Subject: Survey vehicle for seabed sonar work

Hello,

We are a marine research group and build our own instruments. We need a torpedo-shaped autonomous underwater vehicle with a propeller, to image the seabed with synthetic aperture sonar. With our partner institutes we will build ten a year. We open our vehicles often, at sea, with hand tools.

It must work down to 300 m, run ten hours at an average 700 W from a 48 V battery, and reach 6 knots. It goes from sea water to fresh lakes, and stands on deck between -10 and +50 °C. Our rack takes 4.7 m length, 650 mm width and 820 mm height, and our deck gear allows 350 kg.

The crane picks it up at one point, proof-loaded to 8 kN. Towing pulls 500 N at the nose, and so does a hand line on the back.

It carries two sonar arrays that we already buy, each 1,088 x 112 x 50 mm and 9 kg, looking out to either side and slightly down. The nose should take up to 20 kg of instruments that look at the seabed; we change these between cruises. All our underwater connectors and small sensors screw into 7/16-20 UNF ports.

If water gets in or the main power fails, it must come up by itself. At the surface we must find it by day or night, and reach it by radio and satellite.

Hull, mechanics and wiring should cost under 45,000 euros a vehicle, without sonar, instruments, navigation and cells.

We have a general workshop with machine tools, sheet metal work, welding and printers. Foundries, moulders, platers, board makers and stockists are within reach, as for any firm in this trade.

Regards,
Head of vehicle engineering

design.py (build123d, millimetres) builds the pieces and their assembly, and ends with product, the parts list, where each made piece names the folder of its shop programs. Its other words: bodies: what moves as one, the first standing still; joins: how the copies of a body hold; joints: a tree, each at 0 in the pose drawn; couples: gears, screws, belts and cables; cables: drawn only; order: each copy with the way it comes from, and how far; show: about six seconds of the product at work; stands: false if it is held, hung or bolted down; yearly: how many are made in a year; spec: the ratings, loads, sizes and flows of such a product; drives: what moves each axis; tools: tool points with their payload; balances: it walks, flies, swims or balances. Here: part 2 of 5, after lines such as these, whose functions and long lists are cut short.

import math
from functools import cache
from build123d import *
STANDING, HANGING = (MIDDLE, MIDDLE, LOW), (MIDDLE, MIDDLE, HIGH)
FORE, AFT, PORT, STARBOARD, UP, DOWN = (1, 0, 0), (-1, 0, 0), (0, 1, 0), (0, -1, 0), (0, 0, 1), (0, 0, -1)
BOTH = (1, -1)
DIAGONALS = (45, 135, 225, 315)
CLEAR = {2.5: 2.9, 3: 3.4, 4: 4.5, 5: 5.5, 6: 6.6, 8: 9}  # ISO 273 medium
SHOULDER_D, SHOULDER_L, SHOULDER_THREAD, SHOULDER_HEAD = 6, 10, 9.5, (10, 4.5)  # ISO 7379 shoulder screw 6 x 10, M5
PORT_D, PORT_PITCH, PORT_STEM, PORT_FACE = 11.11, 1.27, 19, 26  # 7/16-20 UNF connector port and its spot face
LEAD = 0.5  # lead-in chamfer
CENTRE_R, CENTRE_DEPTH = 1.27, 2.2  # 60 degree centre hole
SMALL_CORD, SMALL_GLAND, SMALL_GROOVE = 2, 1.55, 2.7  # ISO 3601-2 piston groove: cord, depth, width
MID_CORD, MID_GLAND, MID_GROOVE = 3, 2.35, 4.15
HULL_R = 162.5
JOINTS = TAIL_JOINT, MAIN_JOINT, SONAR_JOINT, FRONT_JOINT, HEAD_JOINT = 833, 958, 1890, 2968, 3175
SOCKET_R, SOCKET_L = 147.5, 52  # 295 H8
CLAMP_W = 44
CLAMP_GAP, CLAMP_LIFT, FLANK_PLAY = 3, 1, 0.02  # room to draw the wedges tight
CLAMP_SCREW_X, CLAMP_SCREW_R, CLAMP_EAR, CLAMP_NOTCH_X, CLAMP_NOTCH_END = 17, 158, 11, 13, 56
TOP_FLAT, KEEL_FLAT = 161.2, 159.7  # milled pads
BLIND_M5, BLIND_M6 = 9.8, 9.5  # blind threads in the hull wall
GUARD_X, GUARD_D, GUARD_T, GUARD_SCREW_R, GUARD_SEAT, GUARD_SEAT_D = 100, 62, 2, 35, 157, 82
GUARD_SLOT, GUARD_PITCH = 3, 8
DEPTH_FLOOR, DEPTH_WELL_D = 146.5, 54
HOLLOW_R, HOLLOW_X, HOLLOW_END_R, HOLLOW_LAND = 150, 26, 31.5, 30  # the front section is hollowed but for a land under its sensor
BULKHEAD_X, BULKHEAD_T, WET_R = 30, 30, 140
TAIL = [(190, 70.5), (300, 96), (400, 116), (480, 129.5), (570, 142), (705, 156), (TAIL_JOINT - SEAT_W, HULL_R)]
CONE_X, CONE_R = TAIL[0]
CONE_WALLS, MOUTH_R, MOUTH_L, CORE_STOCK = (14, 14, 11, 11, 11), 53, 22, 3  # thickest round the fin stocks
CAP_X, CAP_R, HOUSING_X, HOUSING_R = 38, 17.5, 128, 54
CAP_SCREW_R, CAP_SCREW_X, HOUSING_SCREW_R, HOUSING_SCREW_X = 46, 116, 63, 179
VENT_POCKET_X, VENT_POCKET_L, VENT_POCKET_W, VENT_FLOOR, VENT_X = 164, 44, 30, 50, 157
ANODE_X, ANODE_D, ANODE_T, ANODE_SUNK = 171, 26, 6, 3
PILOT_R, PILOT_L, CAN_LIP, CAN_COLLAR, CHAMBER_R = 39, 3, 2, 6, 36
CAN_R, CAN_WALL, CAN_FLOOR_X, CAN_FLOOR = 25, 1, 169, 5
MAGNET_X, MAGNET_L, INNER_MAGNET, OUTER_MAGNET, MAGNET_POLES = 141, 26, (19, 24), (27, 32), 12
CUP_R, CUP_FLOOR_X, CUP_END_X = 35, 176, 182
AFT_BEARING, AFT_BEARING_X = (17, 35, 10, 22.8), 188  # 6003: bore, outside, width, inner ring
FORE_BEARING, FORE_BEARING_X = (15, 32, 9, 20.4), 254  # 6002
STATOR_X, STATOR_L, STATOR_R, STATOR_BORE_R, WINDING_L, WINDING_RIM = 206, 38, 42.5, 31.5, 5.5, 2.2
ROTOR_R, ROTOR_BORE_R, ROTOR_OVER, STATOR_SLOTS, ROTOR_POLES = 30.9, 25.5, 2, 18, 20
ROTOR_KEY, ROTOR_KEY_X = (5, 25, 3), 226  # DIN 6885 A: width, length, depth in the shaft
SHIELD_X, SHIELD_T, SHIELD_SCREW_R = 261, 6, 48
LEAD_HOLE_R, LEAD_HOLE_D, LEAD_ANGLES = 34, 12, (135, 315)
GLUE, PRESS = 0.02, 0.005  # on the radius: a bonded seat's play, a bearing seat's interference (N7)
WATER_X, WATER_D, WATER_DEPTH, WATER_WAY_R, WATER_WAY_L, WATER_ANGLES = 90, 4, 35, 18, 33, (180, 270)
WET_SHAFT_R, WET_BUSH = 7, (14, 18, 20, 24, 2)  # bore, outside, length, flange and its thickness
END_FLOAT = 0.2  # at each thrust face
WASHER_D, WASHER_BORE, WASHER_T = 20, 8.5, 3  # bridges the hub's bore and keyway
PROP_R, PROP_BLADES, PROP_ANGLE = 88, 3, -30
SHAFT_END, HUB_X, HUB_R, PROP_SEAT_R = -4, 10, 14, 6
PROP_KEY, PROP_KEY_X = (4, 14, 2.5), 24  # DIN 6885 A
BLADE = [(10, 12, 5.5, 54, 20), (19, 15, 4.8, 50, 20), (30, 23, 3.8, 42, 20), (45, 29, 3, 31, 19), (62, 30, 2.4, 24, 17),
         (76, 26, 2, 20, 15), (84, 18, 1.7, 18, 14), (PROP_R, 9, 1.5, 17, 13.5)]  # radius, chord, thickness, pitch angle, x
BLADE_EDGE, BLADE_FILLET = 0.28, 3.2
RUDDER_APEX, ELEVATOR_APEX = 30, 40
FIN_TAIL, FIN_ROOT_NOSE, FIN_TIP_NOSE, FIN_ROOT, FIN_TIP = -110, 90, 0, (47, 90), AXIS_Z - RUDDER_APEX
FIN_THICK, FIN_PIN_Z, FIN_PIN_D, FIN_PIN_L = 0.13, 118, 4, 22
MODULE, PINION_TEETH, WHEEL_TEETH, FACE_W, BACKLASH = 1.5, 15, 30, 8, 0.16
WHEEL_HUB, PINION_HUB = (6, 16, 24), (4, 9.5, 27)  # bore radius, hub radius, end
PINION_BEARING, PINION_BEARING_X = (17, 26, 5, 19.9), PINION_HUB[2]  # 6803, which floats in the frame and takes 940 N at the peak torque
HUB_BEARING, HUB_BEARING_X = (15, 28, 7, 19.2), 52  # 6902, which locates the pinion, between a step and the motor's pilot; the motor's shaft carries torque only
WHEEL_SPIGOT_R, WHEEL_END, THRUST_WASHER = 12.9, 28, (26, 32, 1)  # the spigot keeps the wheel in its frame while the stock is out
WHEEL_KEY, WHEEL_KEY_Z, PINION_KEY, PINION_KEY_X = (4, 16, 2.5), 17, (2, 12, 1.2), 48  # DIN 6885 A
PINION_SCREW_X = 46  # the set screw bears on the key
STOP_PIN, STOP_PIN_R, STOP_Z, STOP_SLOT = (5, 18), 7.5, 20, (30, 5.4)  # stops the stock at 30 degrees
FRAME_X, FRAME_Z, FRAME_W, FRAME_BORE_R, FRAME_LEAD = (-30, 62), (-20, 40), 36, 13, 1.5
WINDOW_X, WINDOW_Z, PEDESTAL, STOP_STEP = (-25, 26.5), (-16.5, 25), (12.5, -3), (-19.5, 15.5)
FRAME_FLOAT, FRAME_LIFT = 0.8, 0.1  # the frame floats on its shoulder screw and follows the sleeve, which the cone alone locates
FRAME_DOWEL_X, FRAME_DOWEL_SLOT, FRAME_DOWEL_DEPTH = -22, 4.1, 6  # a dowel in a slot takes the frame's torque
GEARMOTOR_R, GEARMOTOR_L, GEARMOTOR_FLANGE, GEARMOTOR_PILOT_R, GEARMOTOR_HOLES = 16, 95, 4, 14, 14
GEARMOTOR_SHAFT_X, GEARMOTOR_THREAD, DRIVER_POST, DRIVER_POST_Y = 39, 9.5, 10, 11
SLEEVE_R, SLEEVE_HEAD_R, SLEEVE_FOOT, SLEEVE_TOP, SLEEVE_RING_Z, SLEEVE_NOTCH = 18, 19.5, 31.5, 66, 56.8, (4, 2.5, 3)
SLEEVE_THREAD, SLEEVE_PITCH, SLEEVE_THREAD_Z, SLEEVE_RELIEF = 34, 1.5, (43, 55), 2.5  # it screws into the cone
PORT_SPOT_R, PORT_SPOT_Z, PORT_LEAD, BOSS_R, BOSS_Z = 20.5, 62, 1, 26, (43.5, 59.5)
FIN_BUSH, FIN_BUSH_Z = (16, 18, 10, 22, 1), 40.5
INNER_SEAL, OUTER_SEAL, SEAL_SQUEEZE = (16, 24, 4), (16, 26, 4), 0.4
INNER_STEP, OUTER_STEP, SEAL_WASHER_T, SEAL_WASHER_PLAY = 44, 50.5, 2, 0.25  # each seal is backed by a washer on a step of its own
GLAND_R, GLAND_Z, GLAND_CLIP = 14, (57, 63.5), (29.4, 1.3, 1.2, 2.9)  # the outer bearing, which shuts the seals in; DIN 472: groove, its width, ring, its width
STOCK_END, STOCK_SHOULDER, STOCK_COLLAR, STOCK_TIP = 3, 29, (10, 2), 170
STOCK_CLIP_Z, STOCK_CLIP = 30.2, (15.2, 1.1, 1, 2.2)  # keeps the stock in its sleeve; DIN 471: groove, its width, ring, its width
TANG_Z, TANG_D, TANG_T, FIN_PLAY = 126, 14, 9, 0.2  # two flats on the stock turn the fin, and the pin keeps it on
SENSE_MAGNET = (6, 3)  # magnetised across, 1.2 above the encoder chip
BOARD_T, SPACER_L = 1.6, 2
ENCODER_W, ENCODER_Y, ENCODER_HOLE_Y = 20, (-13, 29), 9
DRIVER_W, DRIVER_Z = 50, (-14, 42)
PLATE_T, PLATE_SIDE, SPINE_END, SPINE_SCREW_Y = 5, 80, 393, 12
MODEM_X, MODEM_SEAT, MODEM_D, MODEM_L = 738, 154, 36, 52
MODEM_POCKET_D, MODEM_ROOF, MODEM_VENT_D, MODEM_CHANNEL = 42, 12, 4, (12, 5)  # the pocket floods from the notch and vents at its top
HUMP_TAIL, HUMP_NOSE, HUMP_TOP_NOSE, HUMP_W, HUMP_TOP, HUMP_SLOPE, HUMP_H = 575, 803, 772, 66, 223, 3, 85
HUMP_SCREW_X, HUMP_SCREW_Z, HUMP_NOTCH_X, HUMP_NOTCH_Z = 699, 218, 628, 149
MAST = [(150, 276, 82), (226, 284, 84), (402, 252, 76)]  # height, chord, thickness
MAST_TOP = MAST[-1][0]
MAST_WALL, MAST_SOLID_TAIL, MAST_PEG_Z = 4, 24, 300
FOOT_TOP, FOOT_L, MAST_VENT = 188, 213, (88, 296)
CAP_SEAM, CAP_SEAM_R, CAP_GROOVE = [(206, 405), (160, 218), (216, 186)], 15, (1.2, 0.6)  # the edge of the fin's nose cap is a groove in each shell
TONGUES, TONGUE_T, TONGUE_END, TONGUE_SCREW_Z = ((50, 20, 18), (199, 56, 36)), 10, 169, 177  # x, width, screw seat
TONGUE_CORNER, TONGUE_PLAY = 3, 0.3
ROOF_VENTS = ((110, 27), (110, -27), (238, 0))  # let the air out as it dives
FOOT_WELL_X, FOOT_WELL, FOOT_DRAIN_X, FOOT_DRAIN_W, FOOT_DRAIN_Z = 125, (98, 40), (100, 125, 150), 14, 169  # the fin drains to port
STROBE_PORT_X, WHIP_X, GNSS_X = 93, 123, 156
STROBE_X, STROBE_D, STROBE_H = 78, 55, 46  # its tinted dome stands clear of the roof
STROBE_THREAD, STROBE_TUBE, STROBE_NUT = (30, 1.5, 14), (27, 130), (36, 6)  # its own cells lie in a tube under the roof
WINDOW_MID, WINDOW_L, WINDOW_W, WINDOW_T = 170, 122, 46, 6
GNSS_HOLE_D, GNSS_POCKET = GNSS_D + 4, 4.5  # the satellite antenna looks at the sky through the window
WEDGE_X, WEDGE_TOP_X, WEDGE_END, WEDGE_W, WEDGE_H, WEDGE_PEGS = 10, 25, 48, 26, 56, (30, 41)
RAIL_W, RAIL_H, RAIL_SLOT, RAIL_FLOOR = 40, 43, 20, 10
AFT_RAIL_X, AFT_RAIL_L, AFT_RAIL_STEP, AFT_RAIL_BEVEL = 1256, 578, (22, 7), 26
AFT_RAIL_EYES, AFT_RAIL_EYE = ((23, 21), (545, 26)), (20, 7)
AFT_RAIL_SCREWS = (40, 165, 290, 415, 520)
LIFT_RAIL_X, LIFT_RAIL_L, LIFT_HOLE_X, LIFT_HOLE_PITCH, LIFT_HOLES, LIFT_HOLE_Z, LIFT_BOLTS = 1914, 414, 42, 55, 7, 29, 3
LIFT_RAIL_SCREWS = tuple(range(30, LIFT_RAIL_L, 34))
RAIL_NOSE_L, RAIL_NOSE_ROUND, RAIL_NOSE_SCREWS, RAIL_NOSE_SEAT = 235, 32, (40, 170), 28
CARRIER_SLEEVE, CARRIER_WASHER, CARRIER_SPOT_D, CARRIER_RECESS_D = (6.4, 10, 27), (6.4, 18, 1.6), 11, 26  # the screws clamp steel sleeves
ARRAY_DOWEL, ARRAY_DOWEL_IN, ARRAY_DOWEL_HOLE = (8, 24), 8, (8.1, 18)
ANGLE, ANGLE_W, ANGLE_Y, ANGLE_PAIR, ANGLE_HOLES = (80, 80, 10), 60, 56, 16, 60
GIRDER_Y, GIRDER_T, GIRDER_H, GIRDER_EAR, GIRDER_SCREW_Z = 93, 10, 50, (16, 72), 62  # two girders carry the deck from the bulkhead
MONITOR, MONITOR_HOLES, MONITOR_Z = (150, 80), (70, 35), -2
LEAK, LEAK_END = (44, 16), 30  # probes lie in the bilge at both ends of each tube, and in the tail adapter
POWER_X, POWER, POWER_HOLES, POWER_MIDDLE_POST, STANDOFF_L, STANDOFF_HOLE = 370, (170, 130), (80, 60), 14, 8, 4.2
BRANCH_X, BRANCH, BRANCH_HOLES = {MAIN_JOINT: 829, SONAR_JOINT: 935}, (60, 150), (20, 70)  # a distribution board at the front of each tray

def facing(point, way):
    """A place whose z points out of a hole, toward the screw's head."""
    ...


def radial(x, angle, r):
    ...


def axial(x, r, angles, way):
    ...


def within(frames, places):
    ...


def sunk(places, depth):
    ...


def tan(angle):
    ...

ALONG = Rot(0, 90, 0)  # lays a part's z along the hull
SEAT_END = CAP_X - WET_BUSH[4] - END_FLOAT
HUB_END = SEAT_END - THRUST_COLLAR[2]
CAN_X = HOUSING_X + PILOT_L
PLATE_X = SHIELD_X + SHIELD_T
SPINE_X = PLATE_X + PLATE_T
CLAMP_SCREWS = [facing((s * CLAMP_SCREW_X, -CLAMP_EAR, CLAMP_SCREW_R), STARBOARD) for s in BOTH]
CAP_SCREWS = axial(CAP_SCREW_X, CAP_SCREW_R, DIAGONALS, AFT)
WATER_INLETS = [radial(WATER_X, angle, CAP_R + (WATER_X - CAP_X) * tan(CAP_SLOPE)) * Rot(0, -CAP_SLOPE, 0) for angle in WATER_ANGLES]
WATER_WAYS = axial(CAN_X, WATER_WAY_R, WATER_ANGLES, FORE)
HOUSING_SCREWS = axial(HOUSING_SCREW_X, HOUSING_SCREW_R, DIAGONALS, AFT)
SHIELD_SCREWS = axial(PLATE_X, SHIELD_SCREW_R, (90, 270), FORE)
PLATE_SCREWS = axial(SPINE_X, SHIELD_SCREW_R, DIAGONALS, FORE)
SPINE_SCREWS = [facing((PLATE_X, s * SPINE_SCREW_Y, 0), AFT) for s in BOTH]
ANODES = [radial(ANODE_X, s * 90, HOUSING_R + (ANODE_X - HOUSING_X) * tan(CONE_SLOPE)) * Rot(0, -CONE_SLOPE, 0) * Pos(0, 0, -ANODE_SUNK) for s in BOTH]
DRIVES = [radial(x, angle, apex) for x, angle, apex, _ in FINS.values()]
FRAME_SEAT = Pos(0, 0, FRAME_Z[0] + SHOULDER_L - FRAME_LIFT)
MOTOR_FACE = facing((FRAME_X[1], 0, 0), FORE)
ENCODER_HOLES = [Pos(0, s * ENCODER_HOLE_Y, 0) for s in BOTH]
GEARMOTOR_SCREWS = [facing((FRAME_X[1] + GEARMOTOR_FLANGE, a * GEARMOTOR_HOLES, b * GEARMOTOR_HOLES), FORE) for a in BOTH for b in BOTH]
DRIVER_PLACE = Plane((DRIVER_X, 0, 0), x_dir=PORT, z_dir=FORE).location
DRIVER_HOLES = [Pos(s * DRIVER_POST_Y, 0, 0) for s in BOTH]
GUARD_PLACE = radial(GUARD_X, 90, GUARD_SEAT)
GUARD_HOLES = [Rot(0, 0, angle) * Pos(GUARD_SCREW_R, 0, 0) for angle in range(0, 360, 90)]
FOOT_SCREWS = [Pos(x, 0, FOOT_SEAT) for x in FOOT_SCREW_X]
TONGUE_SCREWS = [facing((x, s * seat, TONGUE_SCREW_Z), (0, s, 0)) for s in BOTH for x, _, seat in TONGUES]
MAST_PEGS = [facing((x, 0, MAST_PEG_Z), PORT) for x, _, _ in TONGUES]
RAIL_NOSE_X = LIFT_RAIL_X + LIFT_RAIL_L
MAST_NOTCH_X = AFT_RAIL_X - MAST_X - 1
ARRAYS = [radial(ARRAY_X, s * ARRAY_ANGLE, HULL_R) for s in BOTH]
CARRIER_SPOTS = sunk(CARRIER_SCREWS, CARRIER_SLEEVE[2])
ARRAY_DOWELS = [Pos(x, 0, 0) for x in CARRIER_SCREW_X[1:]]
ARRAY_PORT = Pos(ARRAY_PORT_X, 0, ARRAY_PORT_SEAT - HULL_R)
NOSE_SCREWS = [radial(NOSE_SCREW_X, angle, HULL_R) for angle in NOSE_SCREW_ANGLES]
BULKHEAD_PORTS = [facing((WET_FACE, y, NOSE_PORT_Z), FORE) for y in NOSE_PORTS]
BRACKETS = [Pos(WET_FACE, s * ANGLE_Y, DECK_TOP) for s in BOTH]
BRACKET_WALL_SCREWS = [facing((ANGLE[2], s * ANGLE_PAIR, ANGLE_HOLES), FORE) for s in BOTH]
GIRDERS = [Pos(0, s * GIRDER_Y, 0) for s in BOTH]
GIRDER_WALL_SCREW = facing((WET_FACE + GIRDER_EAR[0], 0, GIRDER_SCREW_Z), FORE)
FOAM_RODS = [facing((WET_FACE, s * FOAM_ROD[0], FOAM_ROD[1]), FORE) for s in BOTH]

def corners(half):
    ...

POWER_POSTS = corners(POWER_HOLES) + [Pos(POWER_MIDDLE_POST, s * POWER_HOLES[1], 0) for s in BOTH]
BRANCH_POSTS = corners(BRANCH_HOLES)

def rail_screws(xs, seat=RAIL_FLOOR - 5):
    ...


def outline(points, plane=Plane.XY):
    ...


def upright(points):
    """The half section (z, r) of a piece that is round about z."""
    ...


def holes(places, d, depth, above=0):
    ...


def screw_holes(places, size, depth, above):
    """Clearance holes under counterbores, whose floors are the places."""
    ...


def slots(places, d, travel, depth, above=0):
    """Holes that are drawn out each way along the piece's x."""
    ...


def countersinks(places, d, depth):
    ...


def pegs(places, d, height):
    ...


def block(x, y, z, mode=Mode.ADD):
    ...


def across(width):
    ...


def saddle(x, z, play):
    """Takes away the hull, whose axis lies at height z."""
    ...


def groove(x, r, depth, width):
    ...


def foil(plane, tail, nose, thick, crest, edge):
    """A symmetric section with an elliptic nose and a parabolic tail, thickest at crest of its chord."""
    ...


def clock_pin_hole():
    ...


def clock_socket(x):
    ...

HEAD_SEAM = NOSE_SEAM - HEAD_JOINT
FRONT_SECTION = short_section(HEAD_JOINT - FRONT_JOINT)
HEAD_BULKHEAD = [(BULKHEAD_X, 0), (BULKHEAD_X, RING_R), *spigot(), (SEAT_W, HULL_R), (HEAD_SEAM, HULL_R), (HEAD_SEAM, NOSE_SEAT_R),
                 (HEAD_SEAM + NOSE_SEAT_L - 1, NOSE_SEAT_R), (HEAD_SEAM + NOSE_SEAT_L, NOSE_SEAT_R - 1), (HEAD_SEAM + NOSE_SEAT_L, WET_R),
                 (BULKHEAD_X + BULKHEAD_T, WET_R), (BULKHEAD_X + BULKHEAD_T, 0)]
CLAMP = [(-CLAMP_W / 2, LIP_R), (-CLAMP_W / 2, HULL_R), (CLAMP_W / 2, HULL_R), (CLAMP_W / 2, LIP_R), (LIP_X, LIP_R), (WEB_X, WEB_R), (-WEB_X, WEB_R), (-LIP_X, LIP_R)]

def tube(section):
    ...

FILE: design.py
def make_sonar_tube():
    here = Pos(-SONAR_JOINT, 0, 0)
    with BuildPart() as hull:
        tube(SONAR_JOINT)
        block((0, RAIL_NOSE_X + RAIL_NOSE_L + 1 - SONAR_JOINT), across(100), (TOP_FLAT, HULL_R + 1), Mode.SUBTRACT)
        holes(within(here * Pos(LIFT_RAIL_X, 0, TOP_FLAT), rail_screws(LIFT_RAIL_SCREWS, 0)), 5, BLIND_M5)
        holes(within(here * Pos(RAIL_NOSE_X, 0, TOP_FLAT), rail_screws(RAIL_NOSE_SCREWS, 0)), 5, BLIND_M5)
        arrays = within(here, ARRAYS)
        holes(within(arrays, CARRIER_SPOTS), CARRIER_SPOT_D, 0, 4)
        holes(within(arrays, CARRIER_SPOTS), 6, BLIND_M6)
        holes(within(arrays, ARRAY_DOWELS), ARRAY_DOWEL[0], ARRAY_DOWEL_IN, 1)
        holes(within(arrays, [ARRAY_PORT]), PORT_FACE, 0, 5)
        holes(within(arrays, [ARRAY_PORT]), PORT_D, 20)
    return hull.part


def make_front_section():
    with BuildPart() as section:
        revolve(outline(FRONT_SECTION), Axis.X)
        clock_pin_hole()
        clock_socket(HEAD_JOINT - FRONT_JOINT)
        with BuildSketch(Plane.YZ.offset(HOLLOW_X)):
            Circle(HOLLOW_R)
            Polygon((0, 0), (-HULL_R, HULL_R * tan(HOLLOW_LAND)), (-HULL_R, -HULL_R * tan(HOLLOW_LAND)), align=None, mode=Mode.SUBTRACT)
            with PolarLocations(HOLLOW_R - HOLLOW_END_R, 2, 180 - HOLLOW_LAND, 2 * HOLLOW_LAND, endpoint=True):
                Circle(HOLLOW_END_R)
        extrude(amount=HEAD_JOINT - FRONT_JOINT - SOCKET_L - HOLLOW_X, mode=Mode.SUBTRACT)
        well = [radial(GUARD_X, 90, DEPTH_FLOOR)]
        holes([GUARD_PLACE], GUARD_SEAT_D, 0, 10)
        holes(well, DEPTH_WELL_D, 0, 20)
        holes(well, PORT_D, 15)
        holes(within(GUARD_PLACE, GUARD_HOLES), 3, 8.5)
    return section.part


def make_head_bulkhead():
    nose = Pos(HEAD_SEAM, 0, 0)
    with BuildPart() as head:
        revolve(outline(HEAD_BULKHEAD), Axis.X)
        clock_pin_hole()
        holes(within(nose, BULKHEAD_PORTS), PORT_D, BULKHEAD_T)
        holes(within(nose, sunk(within(BRACKETS, BRACKET_WALL_SCREWS), ANGLE[2]) + FOAM_RODS), 8, 20)
        holes(within(nose, sunk(within(GIRDERS, [GIRDER_WALL_SCREW]), GIRDER_EAR[0])), 6, 18)
        holes(within(nose, NOSE_SCREWS), 5, HULL_R - WET_R + 1)
    return head.part


def make_clamp_half():
    with BuildPart() as clamp:
        revolve(outline(CLAMP), Axis.X)
        block(across(2 * CLAMP_W), (-CLAMP_GAP / 2, HULL_R + 1), across(2 * HULL_R + 2), Mode.SUBTRACT)
        for x in ((CLAMP_NOTCH_X, CLAMP_W), (-CLAMP_W, -CLAMP_NOTCH_X)):
            block(x, (-CLAMP_NOTCH_END, -CLAMP_EAR), (0, HULL_R), Mode.SUBTRACT)
        holes(CLAMP_SCREWS, CLEAR[4], CLAMP_EAR)
        holes(within(Rot(180, 0, 0), sunk(CLAMP_SCREWS, CLAMP_EAR + CLAMP_GAP / 2)), 4, 11)
    return clamp.part


def make_sensor_guard():
    with BuildPart() as guard:
        with BuildSketch():
            Circle(GUARD_D / 2)
            for angle in (0, 90):
                SlotCenterToCenter(2 * GUARD_SCREW_R, 9, rotation=angle)
            for k in range(-2, 3):
                with Locations((0, k * GUARD_PITCH)):
                    SlotOverall(GUARD_D - 12 - 3 * k * k, GUARD_SLOT, mode=Mode.SUBTRACT)
        extrude(amount=GUARD_T)
        holes(GUARD_HOLES, CLEAR[3], 0, GUARD_T)
    return guard.part


# ================================================================ thruster inside
BUSH_SEAT_R = WET_BUSH[1] / 2
TAIL_CAP = [(CAP_X, BUSH_SEAT_R + LEAD), (CAP_X, CAP_R), (HOUSING_X, HOUSING_R), (HOUSING_X, PILOT_R - 0.02), (CAN_X - LEAD, PILOT_R - 0.02), (CAN_X, PILOT_R - 0.02 - LEAD),
            (CAN_X, BUSH_SEAT_R + LEAD), (CAN_X - LEAD, BUSH_SEAT_R), (CAP_X + LEAD, BUSH_SEAT_R)]
COLLAR_X, COLLAR_R = CAN_X + CAN_LIP, CHAMBER_R - 0.03
STATOR_SEAT_R, WINDING_R = STATOR_R + GLUE, STATOR_R - WINDING_RIM
BARREL_R = MOUTH_R - 0.03
DRIVE_HOUSING = [(HOUSING_X, PILOT_R + LEAD), (HOUSING_X, HOUSING_R), (CONE_X, CONE_R), (CONE_X, BARREL_R), *groove(CONE_X + 9, BARREL_R, MID_GLAND, MID_GROOVE),
                 (CONE_X + MOUTH_L, BARREL_R), (CONE_X + MOUTH_L + 1, MOUTH_R - 0.5), (SHIELD_X - LEAD, MOUTH_R - 0.5), (SHIELD_X, MOUTH_R - 0.5 - LEAD),
                 (SHIELD_X, STATOR_SEAT_R + LEAD), (SHIELD_X - LEAD, STATOR_SEAT_R), (STATOR_X, STATOR_SEAT_R), (STATOR_X, WINDING_R + 1),
                 (AFT_BEARING_X + AFT_BEARING[2] + 1, WINDING_R + 1), (AFT_BEARING_X + AFT_BEARING[2] + 1, AFT_BEARING[1] / 2 + LEAD),
                 (AFT_BEARING_X + AFT_BEARING[2] + 1 - LEAD, AFT_BEARING[1] / 2 - PRESS), (AFT_BEARING_X, AFT_BEARING[1] / 2 - PRESS), (AFT_BEARING_X, 15), (CUP_END_X + 2, 15),
                 (CUP_END_X + 2, CHAMBER_R), (COLLAR_X + 1, CHAMBER_R), (COLLAR_X, CHAMBER_R + 0.6), (COLLAR_X, PILOT_R), (HOUSING_X + LEAD, PILOT_R)]
CAN = [(CAN_X, CAN_R + LEAD), (CAN_X, PILOT_R - 0.2), (COLLAR_X, PILOT_R - 0.2), (COLLAR_X, COLLAR_R), *groove(COLLAR_X + 1.8, COLLAR_R, SMALL_GLAND, SMALL_GROOVE),
       (COLLAR_X + CAN_COLLAR - LEAD, COLLAR_R), (COLLAR_X + CAN_COLLAR, COLLAR_R - LEAD), (COLLAR_X + CAN_COLLAR, CAN_R + CAN_WALL),
       (CAN_FLOOR_X + CAN_FLOOR - 1, CAN_R + CAN_WALL), (CAN_FLOOR_X + CAN_FLOOR, CAN_R + CAN_WALL - 1), (CAN_FLOOR_X + CAN_FLOOR, 0), (CAN_FLOOR_X, 0), (CAN_FLOOR_X, CAN_R), (CAN_X + LEAD, CAN_R)]
MAGNET_END, CLIP_X = MAGNET_X + MAGNET_L, FORE_BEARING_X + FORE_BEARING[2]
AFT_JOURNAL_R, FORE_JOURNAL_R, DRUM_X = AFT_BEARING[0] / 2, FORE_BEARING[0] / 2, AFT_BEARING_X + AFT_BEARING[2]
OUTER_ROTOR = [(CUP_FLOOR_X, 0), (CUP_FLOOR_X, OUTER_MAGNET[0] + 1), (MAGNET_END, OUTER_MAGNET[0] + 1), (MAGNET_END, OUTER_MAGNET[1] + GLUE), (MAGNET_X + LEAD, OUTER_MAGNET[1] + GLUE),
               (MAGNET_X, OUTER_MAGNET[1] + GLUE + LEAD), (MAGNET_X, CUP_R), (CUP_END_X - 1, CUP_R), (CUP_END_X, CUP_R - 1), (CUP_END_X, 11), (AFT_BEARING_X, 11), (AFT_BEARING_X, AFT_JOURNAL_R),
               (DRUM_X, AFT_JOURNAL_R), (DRUM_X + 1, AFT_JOURNAL_R - 0.02), (FORE_BEARING_X - 1, AFT_JOURNAL_R - 0.02), (FORE_BEARING_X - 0.5, AFT_JOURNAL_R - 0.52), (FORE_BEARING_X - 0.5, FORE_JOURNAL_R),
               *groove(CLIP_X, FORE_JOURNAL_R, 0.35, 1.1), (PLATE_X - 1 - LEAD, FORE_JOURNAL_R), (PLATE_X - 1, FORE_JOURNAL_R - LEAD),
               (PLATE_X - 1, CENTRE_R), (PLATE_X - 1 - CENTRE_DEPTH, 0)]  # groove for a DIN 471 circlip
ROTOR_X, ROTOR_L, DRUM_R = STATOR_X - ROTOR_OVER, STATOR_L + 2 * ROTOR_OVER, ROTOR_BORE_R - GLUE
ROTOR_DRUM = [(DRUM_X, AFT_JOURNAL_R + LEAD), (DRUM_X, 13), (ROTOR_X - 3, 13), (ROTOR_X - 3, ROTOR_BORE_R + 2), (ROTOR_X, ROTOR_BORE_R + 2), (ROTOR_X, DRUM_R),
              (ROTOR_X + ROTOR_L - LEAD, DRUM_R), (ROTOR_X + ROTOR_L, DRUM_R - LEAD), (ROTOR_X + ROTOR_L, 12.5), (FORE_BEARING_X, 12.5), (FORE_BEARING_X, AFT_JOURNAL_R), (DRUM_X + LEAD, AFT_JOURNAL_R)]
SHIELD_SEAT_X, SHIELD_PILOT_R = CLIP_X + 2 * END_FLOAT, STATOR_R - 0.03
END_SHIELD = [(FORE_BEARING_X - 1, FORE_BEARING[1] / 2 + LEAD), (FORE_BEARING_X - 1, 21), (SHIELD_X - 4, 21), (SHIELD_X - 4, SHIELD_PILOT_R - LEAD), (SHIELD_X - 4 + LEAD, SHIELD_PILOT_R), (SHIELD_X, SHIELD_PILOT_R),
              (SHIELD_X, MOUTH_R - 0.5), (PLATE_X - LEAD, MOUTH_R - 0.5), (PLATE_X, MOUTH_R - 0.5 - LEAD), (PLATE_X, 14), (SHIELD_SEAT_X, 14), (SHIELD_SEAT_X, FORE_BEARING[1] / 2 - PRESS), (FORE_BEARING_X - 1 + LEAD, FORE_BEARING[1] / 2 - PRESS)]
THRUST_X, JOURNAL_R, INNER_SEAT_R = CAN_X + WET_BUSH[4] + END_FLOAT, WET_SHAFT_R - 0.03, INNER_MAGNET[0] - GLUE
PROP_SHAFT = [(SHAFT_END + CENTRE_DEPTH, 0), (SHAFT_END, CENTRE_R), (SHAFT_END, 3.2), (SHAFT_END + 0.8, 4), *groove(HUB_X - 1, 4, 0.8, 2)[:3], (HUB_X + 1, PROP_SEAT_R - 0.01 - LEAD), (HUB_X + 1 + LEAD, PROP_SEAT_R - 0.01), (SEAT_END, PROP_SEAT_R - 0.01),
              (SEAT_END, JOURNAL_R), (THRUST_X, JOURNAL_R), (THRUST_X, INNER_MAGNET[0] + 3), (MAGNET_X, INNER_MAGNET[0] + 3), (MAGNET_X, INNER_SEAT_R), (MAGNET_END - LEAD, INNER_SEAT_R),
              (MAGNET_END, INNER_SEAT_R - LEAD), (MAGNET_END, 0)]


def key_seat(x, r, key):
    with BuildSketch(Plane.XY.offset(r - key[2])) as seat:
        with Locations((x, 0)):
            SlotOverall(key[1], key[0])
    extrude(seat.sketch, amount=key[0], mode=Mode.SUBTRACT)


def key_top(r, key):
    return r - key[2] + key[0]


def keyway_top(r, key):
    return key_top(r, key) + 0.3


def make_tail_cap():
    with BuildPart() as cap:
        revolve(outline(TAIL_CAP), Axis.X)
        screw_holes(CAP_SCREWS, 4, HOUSING_X - CAP_SCREW_X, 40)
        holes(WATER_INLETS, WATER_D, WATER_DEPTH, 2)  # feed water to the bushes and the can
        holes(WATER_WAYS, WATER_D, WATER_WAY_L)
    return cap.part


def make_drive_housing():
    with BuildPart() as housing:
        revolve(outline(DRIVE_HOUSING), Axis.X)
        screw_holes(HOUSING_SCREWS, 4, CONE_X - HOUSING_SCREW_X, 50)
        holes(axial(HOUSING_X, CAP_SCREW_R, DIAGONALS, AFT), 4, 11)
        holes(axial(SHIELD_X, SHIELD_SCREW_R, (*DIAGONALS, 90, 270), FORE), 4, 13)
        with BuildSketch(Plane.XY.offset(VENT_FLOOR)):
            with Locations((VENT_POCKET_X, 0)):
                RectangleRounded(VENT_POCKET_L, VENT_POCKET_W, 5)
        extrude(amount=30, mode=Mode.SUBTRACT)
        holes([Pos(VENT_X, 0, VENT_FLOOR)], PORT_D, 20)
        holes(ANODES, ANODE_D + 1, 0, 8)
        holes(ANODES, 5, 11)
    return housing.part


def make_can():
    with BuildPart() as can:
        revolve(outline(CAN), Axis.X)
    return can.part


def make_outer_rotor():
    with BuildPart() as rotor:
        revolve(outline(OUTER_ROTOR), Axis.X)
        key_seat(ROTOR_KEY_X, AFT_JOURNAL_R, ROTOR_KEY)
    return rotor.part


def make_rotor_drum():
    with BuildPart() as drum:
        revolve(outline(ROTOR_DRUM), Axis.X)
        block((DRUM_X, FORE_BEARING_X), across(ROTOR_KEY[0]), (0, keyway_top(AFT_JOURNAL_R, ROTOR_KEY)), Mode.SUBTRACT)
    return drum.part


def make_end_shield():
    with BuildPart() as shield:
        revolve(outline(END_SHIELD), Axis.X)
        holes(SHIELD_SCREWS + sunk(PLATE_SCREWS, PLATE_T), CLEAR[4], SHIELD_T)
        countersinks(SHIELD_SCREWS, 8.96, 2.23)
        holes(axial(PLATE_X, LEAD_HOLE_R, LEAD_ANGLES, FORE), LEAD_HOLE_D, 12)
    return shield.part


def make_propeller_shaft():
    with BuildPart() as shaft:
        revolve(outline(PROP_SHAFT), Axis.X)
        key_seat(PROP_KEY_X, PROP_SEAT_R, PROP_KEY)
    return shaft.part


def make_propeller():
    with BuildPart() as blade:
        for r, chord, thick, pitch, x in BLADE:
            edge = BLADE_EDGE * thick
            with BuildSketch(Plane((x, 0, r)).rotated((0, 0, pitch - 90))):
                with BuildLine():
                    for s in BOTH:
                        back = ThreePointArc((edge - chord / 2, s * edge), (0, s * thick / 2), (chord / 2 - edge, s * edge))
                    TangentArc(back @ 1, (chord / 2 - edge, edge), tangent=back % 1)
                    TangentArc(back @ 0, (edge - chord / 2, edge), tangent=-(back % 0))
                make_face()
        loft()
    with BuildPart() as propeller:
        pegs([Pos(HUB_X, 0, 0) * ALONG], 2 * HUB_R, HUB_END - HUB_X)
        for k in range(PROP_BLADES):
            add(blade.part.rotate(Axis.X, k * 360 / PROP_BLADES))
        fillet([e for e in propeller.edges().filter_by(GeomType.BSPLINE) if all(abs(math.hypot((e @ t).Y, (e @ t).Z) - HUB_R) < 0.01 for t in (0.2, 0.7))], BLADE_FILLET)
        holes([facing((HUB_X, 0, 0), AFT)], 2 * PROP_SEAT_R, HUB_END)
        block((HUB_X, HUB_END), across(PROP_KEY[0]), (0, keyway_top(PROP_SEAT_R, PROP_KEY)), Mode.SUBTRACT)
    return propeller.part


def make_propeller_washer():
    with BuildPart() as washer:
        with BuildSketch():
            Circle(WASHER_D / 2)
            Circle(WASHER_BORE / 2, mode=Mode.SUBTRACT)
        extrude(amount=WASHER_T)
    return washer.part


def make_stator():
    with BuildPart() as stator:
        middle = (WINDING_R + STATOR_BORE_R) / 2
        revolve(upright([(-WINDING_L, STATOR_BORE_R + 1.3), (-WINDING_L, WINDING_R), (0, WINDING_R), (0, STATOR_R), (STATOR_L, STATOR_R), (STATOR_L, WINDING_R),
                         (STATOR_L + WINDING_L, WINDING_R), (STATOR_L + WINDING_L, STATOR_BORE_R + 1.3), (STATOR_L, STATOR_BORE_R + 1.3), (STATOR_L, STATOR_BORE_R),
                         (0, STATOR_BORE_R), (0, STATOR_BORE_R + 1.3)]), Axis.Z)
        with Locations((0, 0, -WINDING_L), (0, 0, STATOR_L + WINDING_L)):
            with PolarLocations(middle, STATOR_SLOTS):
                Box(12, 1, 1.5 * WINDING_L, mode=Mode.SUBTRACT)  # between the coils
        revolve(upright([(STATOR_L + WINDING_L, middle - 3), (STATOR_L + WINDING_L, middle + 3), (STATOR_L + WINDING_L + 1.2, middle + 3), (STATOR_L + WINDING_L + 1.2, middle - 3)]), Axis.Z)  # Hall sensor board
    return stator.part


def make_magnet_ring(radii, length, poles):
    with BuildPart() as ring:
        with BuildSketch():
            Circle(radii[1])
            Circle(radii[0], mode=Mode.SUBTRACT)
            with PolarLocations(radii[1], poles):
                Rectangle(1.5, 0.5, mode=Mode.SUBTRACT)  # between the magnets
        extrude(amount=length)
    return ring.part

# ================================================================ fins and their drives inside
FIN_BUSH_R, INNER_SEAL_R, OUTER_SEAL_R, STOCK_R = FIN_BUSH[1] / 2, INNER_SEAL[1] / 2, OUTER_SEAL[1] / 2, FIN_BUSH[0] / 2 - 0.02
SLEEVE_FIT_R, SLEEVE_NOSE_R, COLLAR_Z, COLLAR_ROOM_R = SLEEVE_R - 0.03, FRAME_BORE_R - 0.03, FIN_BUSH_Z + FIN_BUSH[4], FIN_BUSH[3] / 2 + 0.2
THREAD_START, THREAD_END = SLEEVE_THREAD_Z[0], SLEEVE_THREAD_Z[1] + 0.2
FIN_SLEEVE = [(SLEEVE_FOOT, FIN_BUSH_R), (SLEEVE_FOOT, SLEEVE_NOSE_R - 1), (SLEEVE_FOOT + 1, SLEEVE_NOSE_R), (THREAD_START, SLEEVE_NOSE_R), (THREAD_START, SLEEVE_THREAD / 2 - 1),
              (THREAD_START + 1, SLEEVE_THREAD / 2), *groove(THREAD_END - SLEEVE_RELIEF, SLEEVE_THREAD / 2, 1.1, SLEEVE_RELIEF)[:3], (THREAD_END, SLEEVE_FIT_R - LEAD), (THREAD_END + LEAD, SLEEVE_FIT_R),
              *groove(SLEEVE_RING_Z, SLEEVE_FIT_R, SMALL_GLAND, SMALL_GROOVE), (PORT_SPOT_Z, SLEEVE_FIT_R), (PORT_SPOT_Z, SLEEVE_HEAD_R), (SLEEVE_TOP - 1, SLEEVE_HEAD_R), (SLEEVE_TOP, SLEEVE_HEAD_R - 1),
              (SLEEVE_TOP, GLAND_R + 0.3), (SLEEVE_TOP - 0.3, GLAND_R), *groove(GLAND_Z[1], GLAND_R, GLAND_R - GLAND_CLIP[0] / 2, GLAND_CLIP[1])[::-1], (GLAND_Z[0], GLAND_R),
              (GLAND_Z[0], OUTER_SEAL_R + 0.4), (GLAND_Z[0] - 0.8, OUTER_SEAL_R), (OUTER_STEP, OUTER_SEAL_R), (OUTER_STEP, INNER_SEAL_R + 0.2), (OUTER_STEP - LEAD, INNER_SEAL_R),
              (INNER_STEP, INNER_SEAL_R), (INNER_STEP, COLLAR_ROOM_R), (FIN_BUSH_Z, COLLAR_ROOM_R), (FIN_BUSH_Z, FIN_BUSH_R + 0.3), (FIN_BUSH_Z - 0.3, FIN_BUSH_R)]
GLAND_BORE_R = FIN_BUSH[0] / 2 + 0.04
FIN_GLAND = [(GLAND_Z[0], GLAND_BORE_R + LEAD), (GLAND_Z[0], GLAND_R - 0.02 - LEAD), (GLAND_Z[0] + LEAD, GLAND_R - 0.02), (GLAND_Z[1], GLAND_R - 0.02), (GLAND_Z[1], GLAND_BORE_R), (GLAND_Z[0] + LEAD, GLAND_BORE_R)]
WHEEL_SEAT_R, TANG_R = WHEEL_HUB[0] - 0.02, TANG_D / 2 - 0.02
FIN_STOCK = [(STOCK_END + SENSE_MAGNET[1], 0), (STOCK_END + SENSE_MAGNET[1], SENSE_MAGNET[0] / 2 + 0.025), (STOCK_END, SENSE_MAGNET[0] / 2 + 0.025), (STOCK_END, WHEEL_SEAT_R - FRAME_LEAD),
             (STOCK_END + FRAME_LEAD, WHEEL_SEAT_R), (STOCK_SHOULDER, WHEEL_SEAT_R), (STOCK_SHOULDER, STOCK_R - 0.3), (STOCK_SHOULDER + 0.3, STOCK_R),
             *groove(STOCK_CLIP_Z, STOCK_R, STOCK_R - STOCK_CLIP[0] / 2, STOCK_CLIP[1]), (COLLAR_Z, STOCK_R), (COLLAR_Z, STOCK_COLLAR[0]), (COLLAR_Z + STOCK_COLLAR[1], STOCK_COLLAR[0]),
             (COLLAR_Z + STOCK_COLLAR[1], STOCK_R), (TANG_Z - 3, STOCK_R), (TANG_Z, TANG_R), (STOCK_TIP - 3, TANG_R), (STOCK_TIP, TANG_R - 1), (STOCK_TIP, CENTRE_R), (STOCK_TIP - CENTRE_DEPTH, 0)]
FIN_PIN = [facing((0, 0, FIN_PIN_Z), PORT)]
WHEEL_KEY_SEAT = Plane((WHEEL_HUB[0] - WHEEL_KEY[2], 0, WHEEL_KEY_Z), x_dir=UP, z_dir=FORE)


def make_fin():
    sweep_back = (FIN_ROOT_NOSE - FIN_TIP_NOSE) / (FIN_TIP - FIN_ROOT[1])
    with BuildPart() as fin:
        noses = {z: FIN_TIP_NOSE + sweep_back * (FIN_TIP - z) for z in (FIN_ROOT[0] - 5, FIN_TIP)}
        loft([foil(Plane.XY.offset(z), FIN_TAIL, nose, FIN_THICK * (nose - FIN_TAIL), 0.35, 1.6) for z, nose in noses.items()], ruled=True)
        split(bisect_by=Plane((FIN_TAIL, 0, FIN_ROOT[0]), z_dir=(FIN_ROOT[0] - FIN_ROOT[1], 0, FIN_ROOT_NOSE - FIN_TAIL)))
        with BuildSketch(Plane.XY.offset(TANG_Z)):
            Circle((TANG_D + FIN_PLAY) / 2)
            Rectangle(TANG_T + FIN_PLAY, 20, mode=Mode.INTERSECT)
        extrude(amount=STOCK_TIP - TANG_Z + 1, mode=Mode.SUBTRACT)
        holes([Pos(0, 0, TANG_Z + 1)], FIN_BUSH[0] + FIN_PLAY, TANG_Z)
        holes(FIN_PIN, FIN_PIN_D, 20, 20)
    return fin.part


def make_fin_stock():
    with BuildPart() as stock:
        revolve(upright(FIN_STOCK), Axis.Z)
        with BuildSketch(WHEEL_KEY_SEAT):
            SlotOverall(WHEEL_KEY[1], WHEEL_KEY[0])
        extrude(amount=WHEEL_KEY[0], mode=Mode.SUBTRACT)
        for x in ((TANG_T / 2, 10), (-10, -TANG_T / 2)):
            block(x, across(20), (TANG_Z, STOCK_TIP), Mode.SUBTRACT)
        holes(FIN_PIN, FIN_PIN_D, 10, 10)
    return stock.part


def make_fin_sleeve():
    with BuildPart() as sleeve:
        revolve(upright(FIN_SLEEVE), Axis.Z)
        wide, deep, high = SLEEVE_NOTCH
        with BuildSketch(Plane.XY.offset(SLEEVE_TOP)):
            with PolarLocations(SLEEVE_HEAD_R, 2):  # for a hook spanner
                SlotOverall(2 * deep, wide)
        extrude(amount=-high, mode=Mode.SUBTRACT)
    return sleeve.part


def make_fin_gland():
    with BuildPart() as gland:
        revolve(upright(FIN_GLAND), Axis.Z)
    return gland.part


def seal_washer(seal):
    with BuildSketch() as ring:
        Circle((seal[1] - SEAL_WASHER_PLAY) / 2)
        Circle((seal[0] + SEAL_WASHER_PLAY) / 2, mode=Mode.SUBTRACT)
    extrude(ring.sketch, amount=SEAL_WASHER_T)


def make_inner_seal_washer():
    with BuildPart() as washer:
        seal_washer(INNER_SEAL)
    return washer.part


def make_outer_seal_washer():
    with BuildPart() as washer:
        seal_washer(OUTER_SEAL)
    return washer.part


def make_gear_frame():
    with BuildPart() as frame:
        block(FRAME_X, across(FRAME_W), FRAME_Z)
        with BuildSketch(Plane.XZ) as window:
            Polygon((WINDOW_X[0], PEDESTAL[1]), PEDESTAL, (PEDESTAL[0], WINDOW_Z[0]), (WINDOW_X[1], WINDOW_Z[0]), (WINDOW_X[1], WINDOW_Z[1]),
                    (STOP_STEP[0], WINDOW_Z[1]), STOP_STEP, (WINDOW_X[0], STOP_STEP[1]), align=None)
            fillet([corner for corner in window.vertices() if (corner.X, corner.Y) != STOP_STEP], 3.2)
        extrude(amount=FRAME_W, both=True, mode=Mode.SUBTRACT)
        with BuildSketch(Plane.YZ.offset(FRAME_X[0])):
            with Locations((0, STOP_Z)):
                SlotOverall(*STOP_SLOT)
        extrude(amount=-FRAME_X[0], mode=Mode.SUBTRACT)
        holes([Pos(0, 0, FRAME_Z[1])], 2 * FRAME_BORE_R, FRAME_Z[1] - WINDOW_Z[1] + 1)
        countersinks([Pos(0, 0, FRAME_Z[1])], 2 * (FRAME_BORE_R + FRAME_LEAD), FRAME_LEAD)
        holes([MOTOR_FACE], PINION_BEARING[1], FRAME_X[1] - WINDOW_X[1] + 1)
        holes([MOTOR_FACE], HUB_BEARING[1], FRAME_X[1] - HUB_BEARING_X)
        countersinks([MOTOR_FACE], HUB_BEARING[1] + 2 * LEAD, LEAD)
        holes(sunk(GEARMOTOR_SCREWS, GEARMOTOR_FLANGE), 3, GEARMOTOR_THREAD)
        holes([FRAME_SEAT], SHOULDER_D + 2 * FRAME_FLOAT, SHOULDER_L)
        holes([FRAME_SEAT], SHOULDER_HEAD[0] + 2, 0, -FRAME_SEAT.position.Z)
        holes(within(Pos(0, 0, PEDESTAL[1]), ENCODER_HOLES), 2.5, PEDESTAL[1] - FRAME_Z[0])
        slots([facing((FRAME_DOWEL_X, 0, FRAME_Z[0]), DOWN)], FRAME_DOWEL_SLOT, FRAME_FLOAT, FRAME_DOWEL_DEPTH)
    return frame.part


def make_carrier_plate():
    with BuildPart() as plate:
        with BuildSketch(Plane.YZ.offset(PLATE_X)):
            RectangleRounded(PLATE_SIDE, PLATE_SIDE, 6)
        extrude(amount=PLATE_T)
        holes(PLATE_SCREWS, CLEAR[4], PLATE_T)
        with BuildSketch(Plane.YZ.offset(PLATE_X)):  # open to the rim: the motor's leads are laid in from the side, with their plug on
            for hole in axial(PLATE_X, LEAD_HOLE_R, LEAD_ANGLES, FORE):
                with Locations((hole.position.Y + math.copysign(PLATE_SIDE / 4, hole.position.Y), hole.position.Z)):
                    SlotCenterToCenter(PLATE_SIDE / 2, LEAD_HOLE_D + 1)
        extrude(amount=PLATE_T, mode=Mode.SUBTRACT)
        holes(SPINE_SCREWS, CLEAR[5], PLATE_T)
        countersinks(SPINE_SCREWS, 11.2, 2.85)
    return plate.part


def make_carrier_spine():
    wide, high = 2 * (ELEVATOR_APEX + FRAME_Z[0]), 2 * (RUDDER_APEX + FRAME_Z[0])
    with BuildPart() as spine:
        block((SPINE_X, SPINE_END), across(wide), across(high))
        holes(sunk(SPINE_SCREWS, PLATE_T), 5, 14)
        holes(DRIVES[::2], 5, 80)
        holes(within(DRIVES[::2], [Pos(FRAME_DOWEL_X, 0, 0)]), 4, 80)
    return spine.part


def bevel_gear(teeth, mate, hub, key, spigot=()):
    """A straight bevel gear about z, with its apex at the origin, and a gap and its keyway on +x."""
    cone, pitch_r = math.atan2(teeth, mate), MODULE * teeth / 2
    reach, virtual = pitch_r / math.sin(cone), pitch_r / math.cos(cone)
    toe, pressure = 1 - FACE_W / reach, math.radians(20)

    def heel(h):
        return reach * math.cos(cone) - h * math.sin(cone), pitch_r + h * math.cos(cone)

    def flank(h, side, size):
        roll = math.acos(min(1, virtual * math.cos(pressure) / (virtual + h)))
        half = ((math.pi * MODULE + BACKLASH) / 4 / virtual + math.tan(roll) - roll - math.tan(pressure) + pressure) / math.cos(cone)
        z, r = heel(h)
        point = Vector(r * math.cos(half), side * r * math.sin(half), z)
        return point * (size * reach / point.dot(Vector(math.sin(cone), 0, math.cos(cone))))

    tip, back, root = heel(MODULE), heel(-2.6 * MODULE if teeth > mate else -1.6 * MODULE), heel(-1.4 * MODULE)
    revolve(upright([(root[0] * toe, hub[0]), (root[0] * toe, root[1] * toe), (tip[0] * toe, tip[1] * toe), tip, back, (back[0], hub[1]), (hub[2], hub[1]), *(spigot or [(hub[2], hub[0])])]), Axis.Z)
    heights = [MODULE * k for k in (-1.25, -0.6, -0.2, 0.2, 0.65, 1.15)]
    sections = []
    for size in (toe - 0.08, 1.02):
        left, right = ([flank(h, side, size) for h in heights] for side in BOTH)
        sections.append(Wire([Edge.make_spline(left), Edge.make_line(left[-1], right[-1]), Edge.make_spline(right[::-1]), Edge.make_line(right[0], left[0])]))
    with PolarLocations(0, teeth):
        add(Solid.make_loft(sections, ruled=True), mode=Mode.SUBTRACT)
    block((0, keyway_top(hub[0], key)), across(key[0]), (0, 3 * hub[2]), Mode.SUBTRACT)


WHEEL_STOP = facing((-STOP_PIN_R, 0, STOP_Z), AFT)
PINION_SCREW = facing((key_top(PINION_HUB[0], PINION_KEY) + 4, 0, PINION_SCREW_X), FORE)


def make_bevel_wheel():
    with BuildPart() as wheel:
        bevel_gear(WHEEL_TEETH, PINION_TEETH, WHEEL_HUB, WHEEL_KEY, [(WHEEL_HUB[2], WHEEL_SPIGOT_R), (WHEEL_END - LEAD, WHEEL_SPIGOT_R), (WHEEL_END, WHEEL_SPIGOT_R - LEAD),
                                                                     (WHEEL_END, WHEEL_HUB[0] + 1), (WHEEL_END - 1, WHEEL_HUB[0])])
        holes([WHEEL_STOP], STOP_PIN[0], 0, WHEEL_HUB[1] - STOP_PIN_R + 1)
    return wheel.part


def make_bevel_pinion():
    with BuildPart() as pinion:
        near_r, far_r, seat_end, end = PINION_BEARING[0] / 2, HUB_BEARING[0] / 2, PINION_BEARING_X + PINION_BEARING[2], HUB_BEARING_X + HUB_BEARING[2]
        bevel_gear(PINION_TEETH, WHEEL_TEETH, PINION_HUB, PINION_KEY, [(PINION_BEARING_X, near_r), (seat_end, near_r), (seat_end + 1, near_r - 0.1), (HUB_BEARING_X, near_r - 0.1), (HUB_BEARING_X, far_r),
                                                                       (end - LEAD, far_r), (end, far_r - LEAD), (end, PINION_HUB[0] + LEAD), (end - LEAD, PINION_HUB[0])])
        holes([PINION_SCREW], 4, 6, 2)
    return pinion.part


def make_gear_motor():
    face, back = FRAME_X[1], FRAME_X[1] + GEARMOTOR_L
    with BuildPart() as motor:
        revolve(outline([(face - 2, PINION_HUB[0] + 0.05), (face - 2, GEARMOTOR_PILOT_R - 2), (face - 3, GEARMOTOR_PILOT_R - 2), (face - 3, GEARMOTOR_PILOT_R - 0.02 - LEAD), (face - 3 + LEAD, GEARMOTOR_PILOT_R - 0.02), (face, GEARMOTOR_PILOT_R - 0.02), (face, GEARMOTOR_R),
                         *groove(face + 44, GEARMOTOR_R, 0.6, 1.5), (back, GEARMOTOR_R), (back, 0), (face + 14, 0), (face + 14, PINION_HUB[0] + 0.05)]), Axis.X)
        with BuildSketch(Plane.YZ.offset(face)):
            RectangleRounded(FRAME_W, FRAME_W, 3)
            Circle(GEARMOTOR_PILOT_R - 1, mode=Mode.SUBTRACT)
        extrude(amount=GEARMOTOR_FLANGE)
        holes(GEARMOTOR_SCREWS, CLEAR[3], GEARMOTOR_FLANGE)
        posts = within(DRIVER_PLACE, DRIVER_HOLES)
        pegs(sunk(posts, DRIVER_POST), 6, DRIVER_POST)
        holes(posts, 3, 8)
    return motor.part


def make_gear_motor_shaft():
    with BuildPart() as shaft:
        pegs([Pos(0, 0, GEARMOTOR_SHAFT_X)], 2 * PINION_HUB[0] - 0.02, FRAME_X[1] + 13.9 - GEARMOTOR_SHAFT_X)
        with BuildSketch(Plane((PINION_HUB[0] - PINION_KEY[2], 0, PINION_KEY_X), x_dir=UP, z_dir=FORE)):
            SlotOverall(PINION_KEY[1], PINION_KEY[0])
        extrude(amount=PINION_KEY[0])
    return shaft.part


# ================================================================ circuit boards
def bare_board(x, y, places=(), d=0):
    with BuildPart() as board:
        with BuildSketch():
            with Locations((sum(x) / 2, sum(y) / 2)):
                RectangleRounded(x[1] - x[0], y[1] - y[0], 2)
        extrude(amount=BOARD_T)
        if places:
            holes(places, d, 0, BOARD_T)
    return board.part


def make_encoder_board():
    return bare_board(across(ENCODER_W), ENCODER_Y, ENCODER_HOLES, 2.7)


def make_driver_board():
    return bare_board(across(DRIVER_W), DRIVER_Z, DRIVER_HOLES, 3.2)


def make_monitor_board():
    return bare_board(*map(across, MONITOR), corners(MONITOR_HOLES), 3.2)


def make_power_board():
    return bare_board(*map(across, POWER), POWER_POSTS, 3.2)


def make_distribution_board():
    return bare_board(*map(across, BRANCH), BRANCH_POSTS, 3.2)


def make_leak_probe():
    return bare_board(*map(across, LEAK))


# ================================================================ back
HUMP_PLACE = Pos(HUMP_SCREW_X, 0, HUMP_TOP) * Rot(0, -HUMP_SLOPE, 0)  # the middle of its top


def make_modem_fairing():
    tail, nose, top_nose = (x - HUMP_SCREW_X for x in (HUMP_TAIL, HUMP_NOSE, HUMP_TOP_NOSE))
    hull = HUMP_PLACE.inverse()
    with BuildPart() as cone:
        with BuildSketch():
            with BuildLine():
                Spline(*[(x, r + 0.3) for x, r in TAIL])
                Polyline((TAIL[-1][0], HULL_R + 0.3), (TAIL[-1][0], 0), (CONE_X, 0), (CONE_X, CONE_R + 0.3))
            make_face()
        revolve(axis=Axis.X)
    with BuildPart() as fairing:
        rows = [(-HUMP_H, tail - 4, nose, HUMP_W), (-7, tail, top_nose, HUMP_W - 2), (-2.5, tail + 1, top_nose - 3, HUMP_W - 5), (0, tail + 3, top_nose - 6, HUMP_W - 10)]
        loft([foil(Plane.XY.offset(z), aft, fore, thick, 0.4, 3) for z, aft, fore, thick in rows], ruled=True)
        add(hull * cone.part, mode=Mode.SUBTRACT)
        roof, foot = MODEM_SEAT + MODEM_L, MODEM_SEAT - MODEM_L
        pocket = upright([(foot, 0), (foot, MODEM_POCKET_D / 2), (roof, MODEM_POCKET_D / 2), (roof + MODEM_ROOF, MODEM_VENT_D / 2), (roof + HUMP_H, MODEM_VENT_D / 2), (roof + HUMP_H, 0)])
        add(hull * Pos(MODEM_X, 0, 0) * revolve(pocket, Axis.Z, mode=Mode.PRIVATE), mode=Mode.SUBTRACT)
        way = outline([(HUMP_NOTCH_X, foot), (MODEM_X, foot), (MODEM_X, MODEM_SEAT + 4 + MODEM_CHANNEL[1]), (HUMP_NOTCH_X, HUMP_NOTCH_Z + MODEM_CHANNEL[1])], Plane.XZ)
        extrude(hull * way, amount=MODEM_CHANNEL[0] / 2, both=True, mode=Mode.SUBTRACT)
        screw_holes([hull * Pos(HUMP_SCREW_X, 0, HUMP_SCREW_Z)], 5, HUMP_H, 10)
        notch = hull * Pos(HUMP_NOTCH_X, 0, HUMP_NOTCH_Z)
        with BuildSketch(Plane.XZ):
            with Locations((notch.position.X, notch.position.Z)):
                Polygon((-24, -6), (14, -6), (6, 7), align=None)
        extrude(amount=HUMP_W, both=True, mode=Mode.SUBTRACT)
    return fairing.part


def mast_body(inset, tail):
    with BuildPart() as body:
        loft([foil(Plane.XY.offset(z), tail, chord - inset, thick - 2 * inset, 0.4, 4) for z, chord, thick in MAST], ruled=True)
    return body.part


def tongues(z, play):
    with BuildSketch(Plane.XY.offset(z)) as plan:
        for x, wide, _ in TONGUES:
            with Locations((x, 0)):
                RectangleRounded(TONGUE_T + 2 * play, wide + 2 * play, TONGUE_CORNER + play)
    return plan.sketch


@cache
def antenna_fin():
    with BuildPart() as room:
        add(mast_body(MAST_WALL, MAST_SOLID_TAIL))
        block((0, 300), across(100), (MAST_TOP - MAST_WALL, MAST_TOP), Mode.SUBTRACT)
        (aft, _, _), (fore, _, _) = TONGUES
        for x in ((0, aft + TONGUE_T / 2), (fore - TONGUE_T / 2, fore + TONGUE_T / 2), (MAST_NOTCH_X - MAST_WALL, 300)):
            block(x, across(100), (0, MAST_TOP), Mode.SUBTRACT)
    with BuildPart() as seam:
        with BuildSketch(Plane.XZ):
            with BuildLine():
                FilletPolyline(*CAP_SEAM, radius=CAP_SEAM_R)
            trace(line_width=CAP_GROOVE[0])
        extrude(amount=50, both=True)
        add(mast_body(CAP_GROOVE[1], CAP_GROOVE[1]), mode=Mode.SUBTRACT)
    with BuildPart() as fin:
        add(mast_body(0, 0))
        add(room.part, mode=Mode.SUBTRACT)
        add(seam.part, mode=Mode.SUBTRACT)
        block((-1, FOOT_L + 1), across(100), (0, FOOT_TOP), Mode.SUBTRACT)
        saddle((0, 300), 0, 0.4)
        block((MAST_NOTCH_X, 300), across(RAIL_W + 1), (0, TOP_FLAT + RAIL_H - AFT_RAIL_STEP[1] + 1), Mode.SUBTRACT)
        extrude(tongues(TONGUE_END, 0), amount=FOOT_TOP - TONGUE_END)
        holes(TONGUE_SCREWS[:2], 5.3, 70)
        roof = Pos(0, 0, MAST_TOP)
        holes([roof * Pos(STROBE_X, 0, 0)], STROBE_THREAD[0] + LEAD, MAST_WALL)
        holes([roof * Pos(GNSS_X, 0, 0)], GNSS_HOLE_D, MAST_WALL)
        holes([roof * Pos(x, 0, 0) for x in WEDGE_PEGS], 5.2, MAST_WALL)
        holes([roof * Pos(x, y, 0) for x, y in ROOF_VENTS], 4, MAST_WALL)
        holes([facing((MAST_VENT[0], 0, MAST_VENT[1]), PORT)], 4, 50, 50)
        holes(MAST_PEGS, 6.2, 10, 10.5)
    return fin.part


def antenna_fin_half(side):
    with BuildPart() as half:
        add(antenna_fin())
        split(bisect_by=Plane((0, 0, 0), z_dir=side))
    return half.part


def make_port_mast_shell():
    return antenna_fin_half(PORT)


def make_starboard_mast_shell():
    return antenna_fin_half(STARBOARD)


def make_mast_foot():
    with BuildPart() as foot:
        extrude(foil(Plane.XY.offset(MAST[0][0]), 1, MAST[0][1] + 3, MAST[0][2] - 1, 0.4, 4), amount=FOOT_TOP - MAST[0][0], dir=UP)
        block((FOOT_L, 300), across(100), (0, FOOT_TOP), Mode.SUBTRACT)
        with BuildPart(mode=Mode.SUBTRACT):
            with Locations(ALONG):
                Cylinder(HULL_R + 0.3, FOOT_L, align=STANDING)
            block((0, FOOT_L), across(100), (TOP_FLAT, FOOT_TOP), Mode.SUBTRACT)
        extrude(tongues(TONGUE_END - 1, TONGUE_PLAY), amount=FOOT_TOP, mode=Mode.SUBTRACT)
        holes(TONGUE_SCREWS, 5, TONGUE_T)
        holes(TONGUE_SCREWS, 11, 0, 10)
        screw_holes(FOOT_SCREWS, 5, 20, 20)
        slots([Pos(FOOT_WELL_X, 0, FOOT_TOP)], FOOT_WELL[1], (FOOT_WELL[0] - FOOT_WELL[1]) / 2, FOOT_TOP - MAST[0][0])
        for x in FOOT_DRAIN_X:
            block([x + side for side in across(FOOT_DRAIN_W)], (0, MAST[0][2]), (0, FOOT_DRAIN_Z), Mode.SUBTRACT)
    return foot.part


def make_strobe_window():
    with BuildPart() as window:
        with BuildSketch():
            RectangleRounded(WINDOW_L, WINDOW_W, 16)
        extrude(amount=WINDOW_T)
        holes([facing((GNSS_X - WINDOW_MID, 0, 0), DOWN)], GNSS_HOLE_D, GNSS_POCKET)
    return window.part


def make_antenna_wedge():
    with BuildPart() as wedge:
        loft([outline([(x, -1.5), (WEDGE_END, -w / 2), (WEDGE_END, w / 2), (x, 1.5)], Plane.XY.offset(z)) for z, x, w in ((0, WEDGE_X, WEDGE_W), (WEDGE_H, WEDGE_TOP_X, WEDGE_W - 6))])
        pegs([facing((x, 0, 0), DOWN) for x in WEDGE_PEGS], 5, MAST_WALL - 0.5)
    return wedge.part


def channel(length, screws):
    block((0, length), across(RAIL_W), (0, RAIL_H))
    block((0, length), across(RAIL_SLOT), (RAIL_FLOOR, RAIL_H), Mode.SUBTRACT)
    screw_holes(rail_screws(screws), 5, RAIL_FLOOR, RAIL_FLOOR)


def make_aft_rail():
    with BuildPart() as rail:
        channel(AFT_RAIL_L, AFT_RAIL_SCREWS)
        with BuildSketch(Plane.XZ):
            Polygon((0, RAIL_H), (0, RAIL_H - AFT_RAIL_STEP[1]), (AFT_RAIL_STEP[0] - 4, RAIL_H - AFT_RAIL_STEP[1]), (AFT_RAIL_STEP[0] + 3, RAIL_H), align=None)
            Polygon((AFT_RAIL_L, RAIL_H), (AFT_RAIL_L - AFT_RAIL_BEVEL, RAIL_H), (AFT_RAIL_L, RAIL_H - AFT_RAIL_BEVEL), align=None)
            with Locations(*AFT_RAIL_EYES):
                SlotOverall(*AFT_RAIL_EYE, rotation=90)
        extrude(amount=RAIL_W, both=True, mode=Mode.SUBTRACT)
    return rail.part
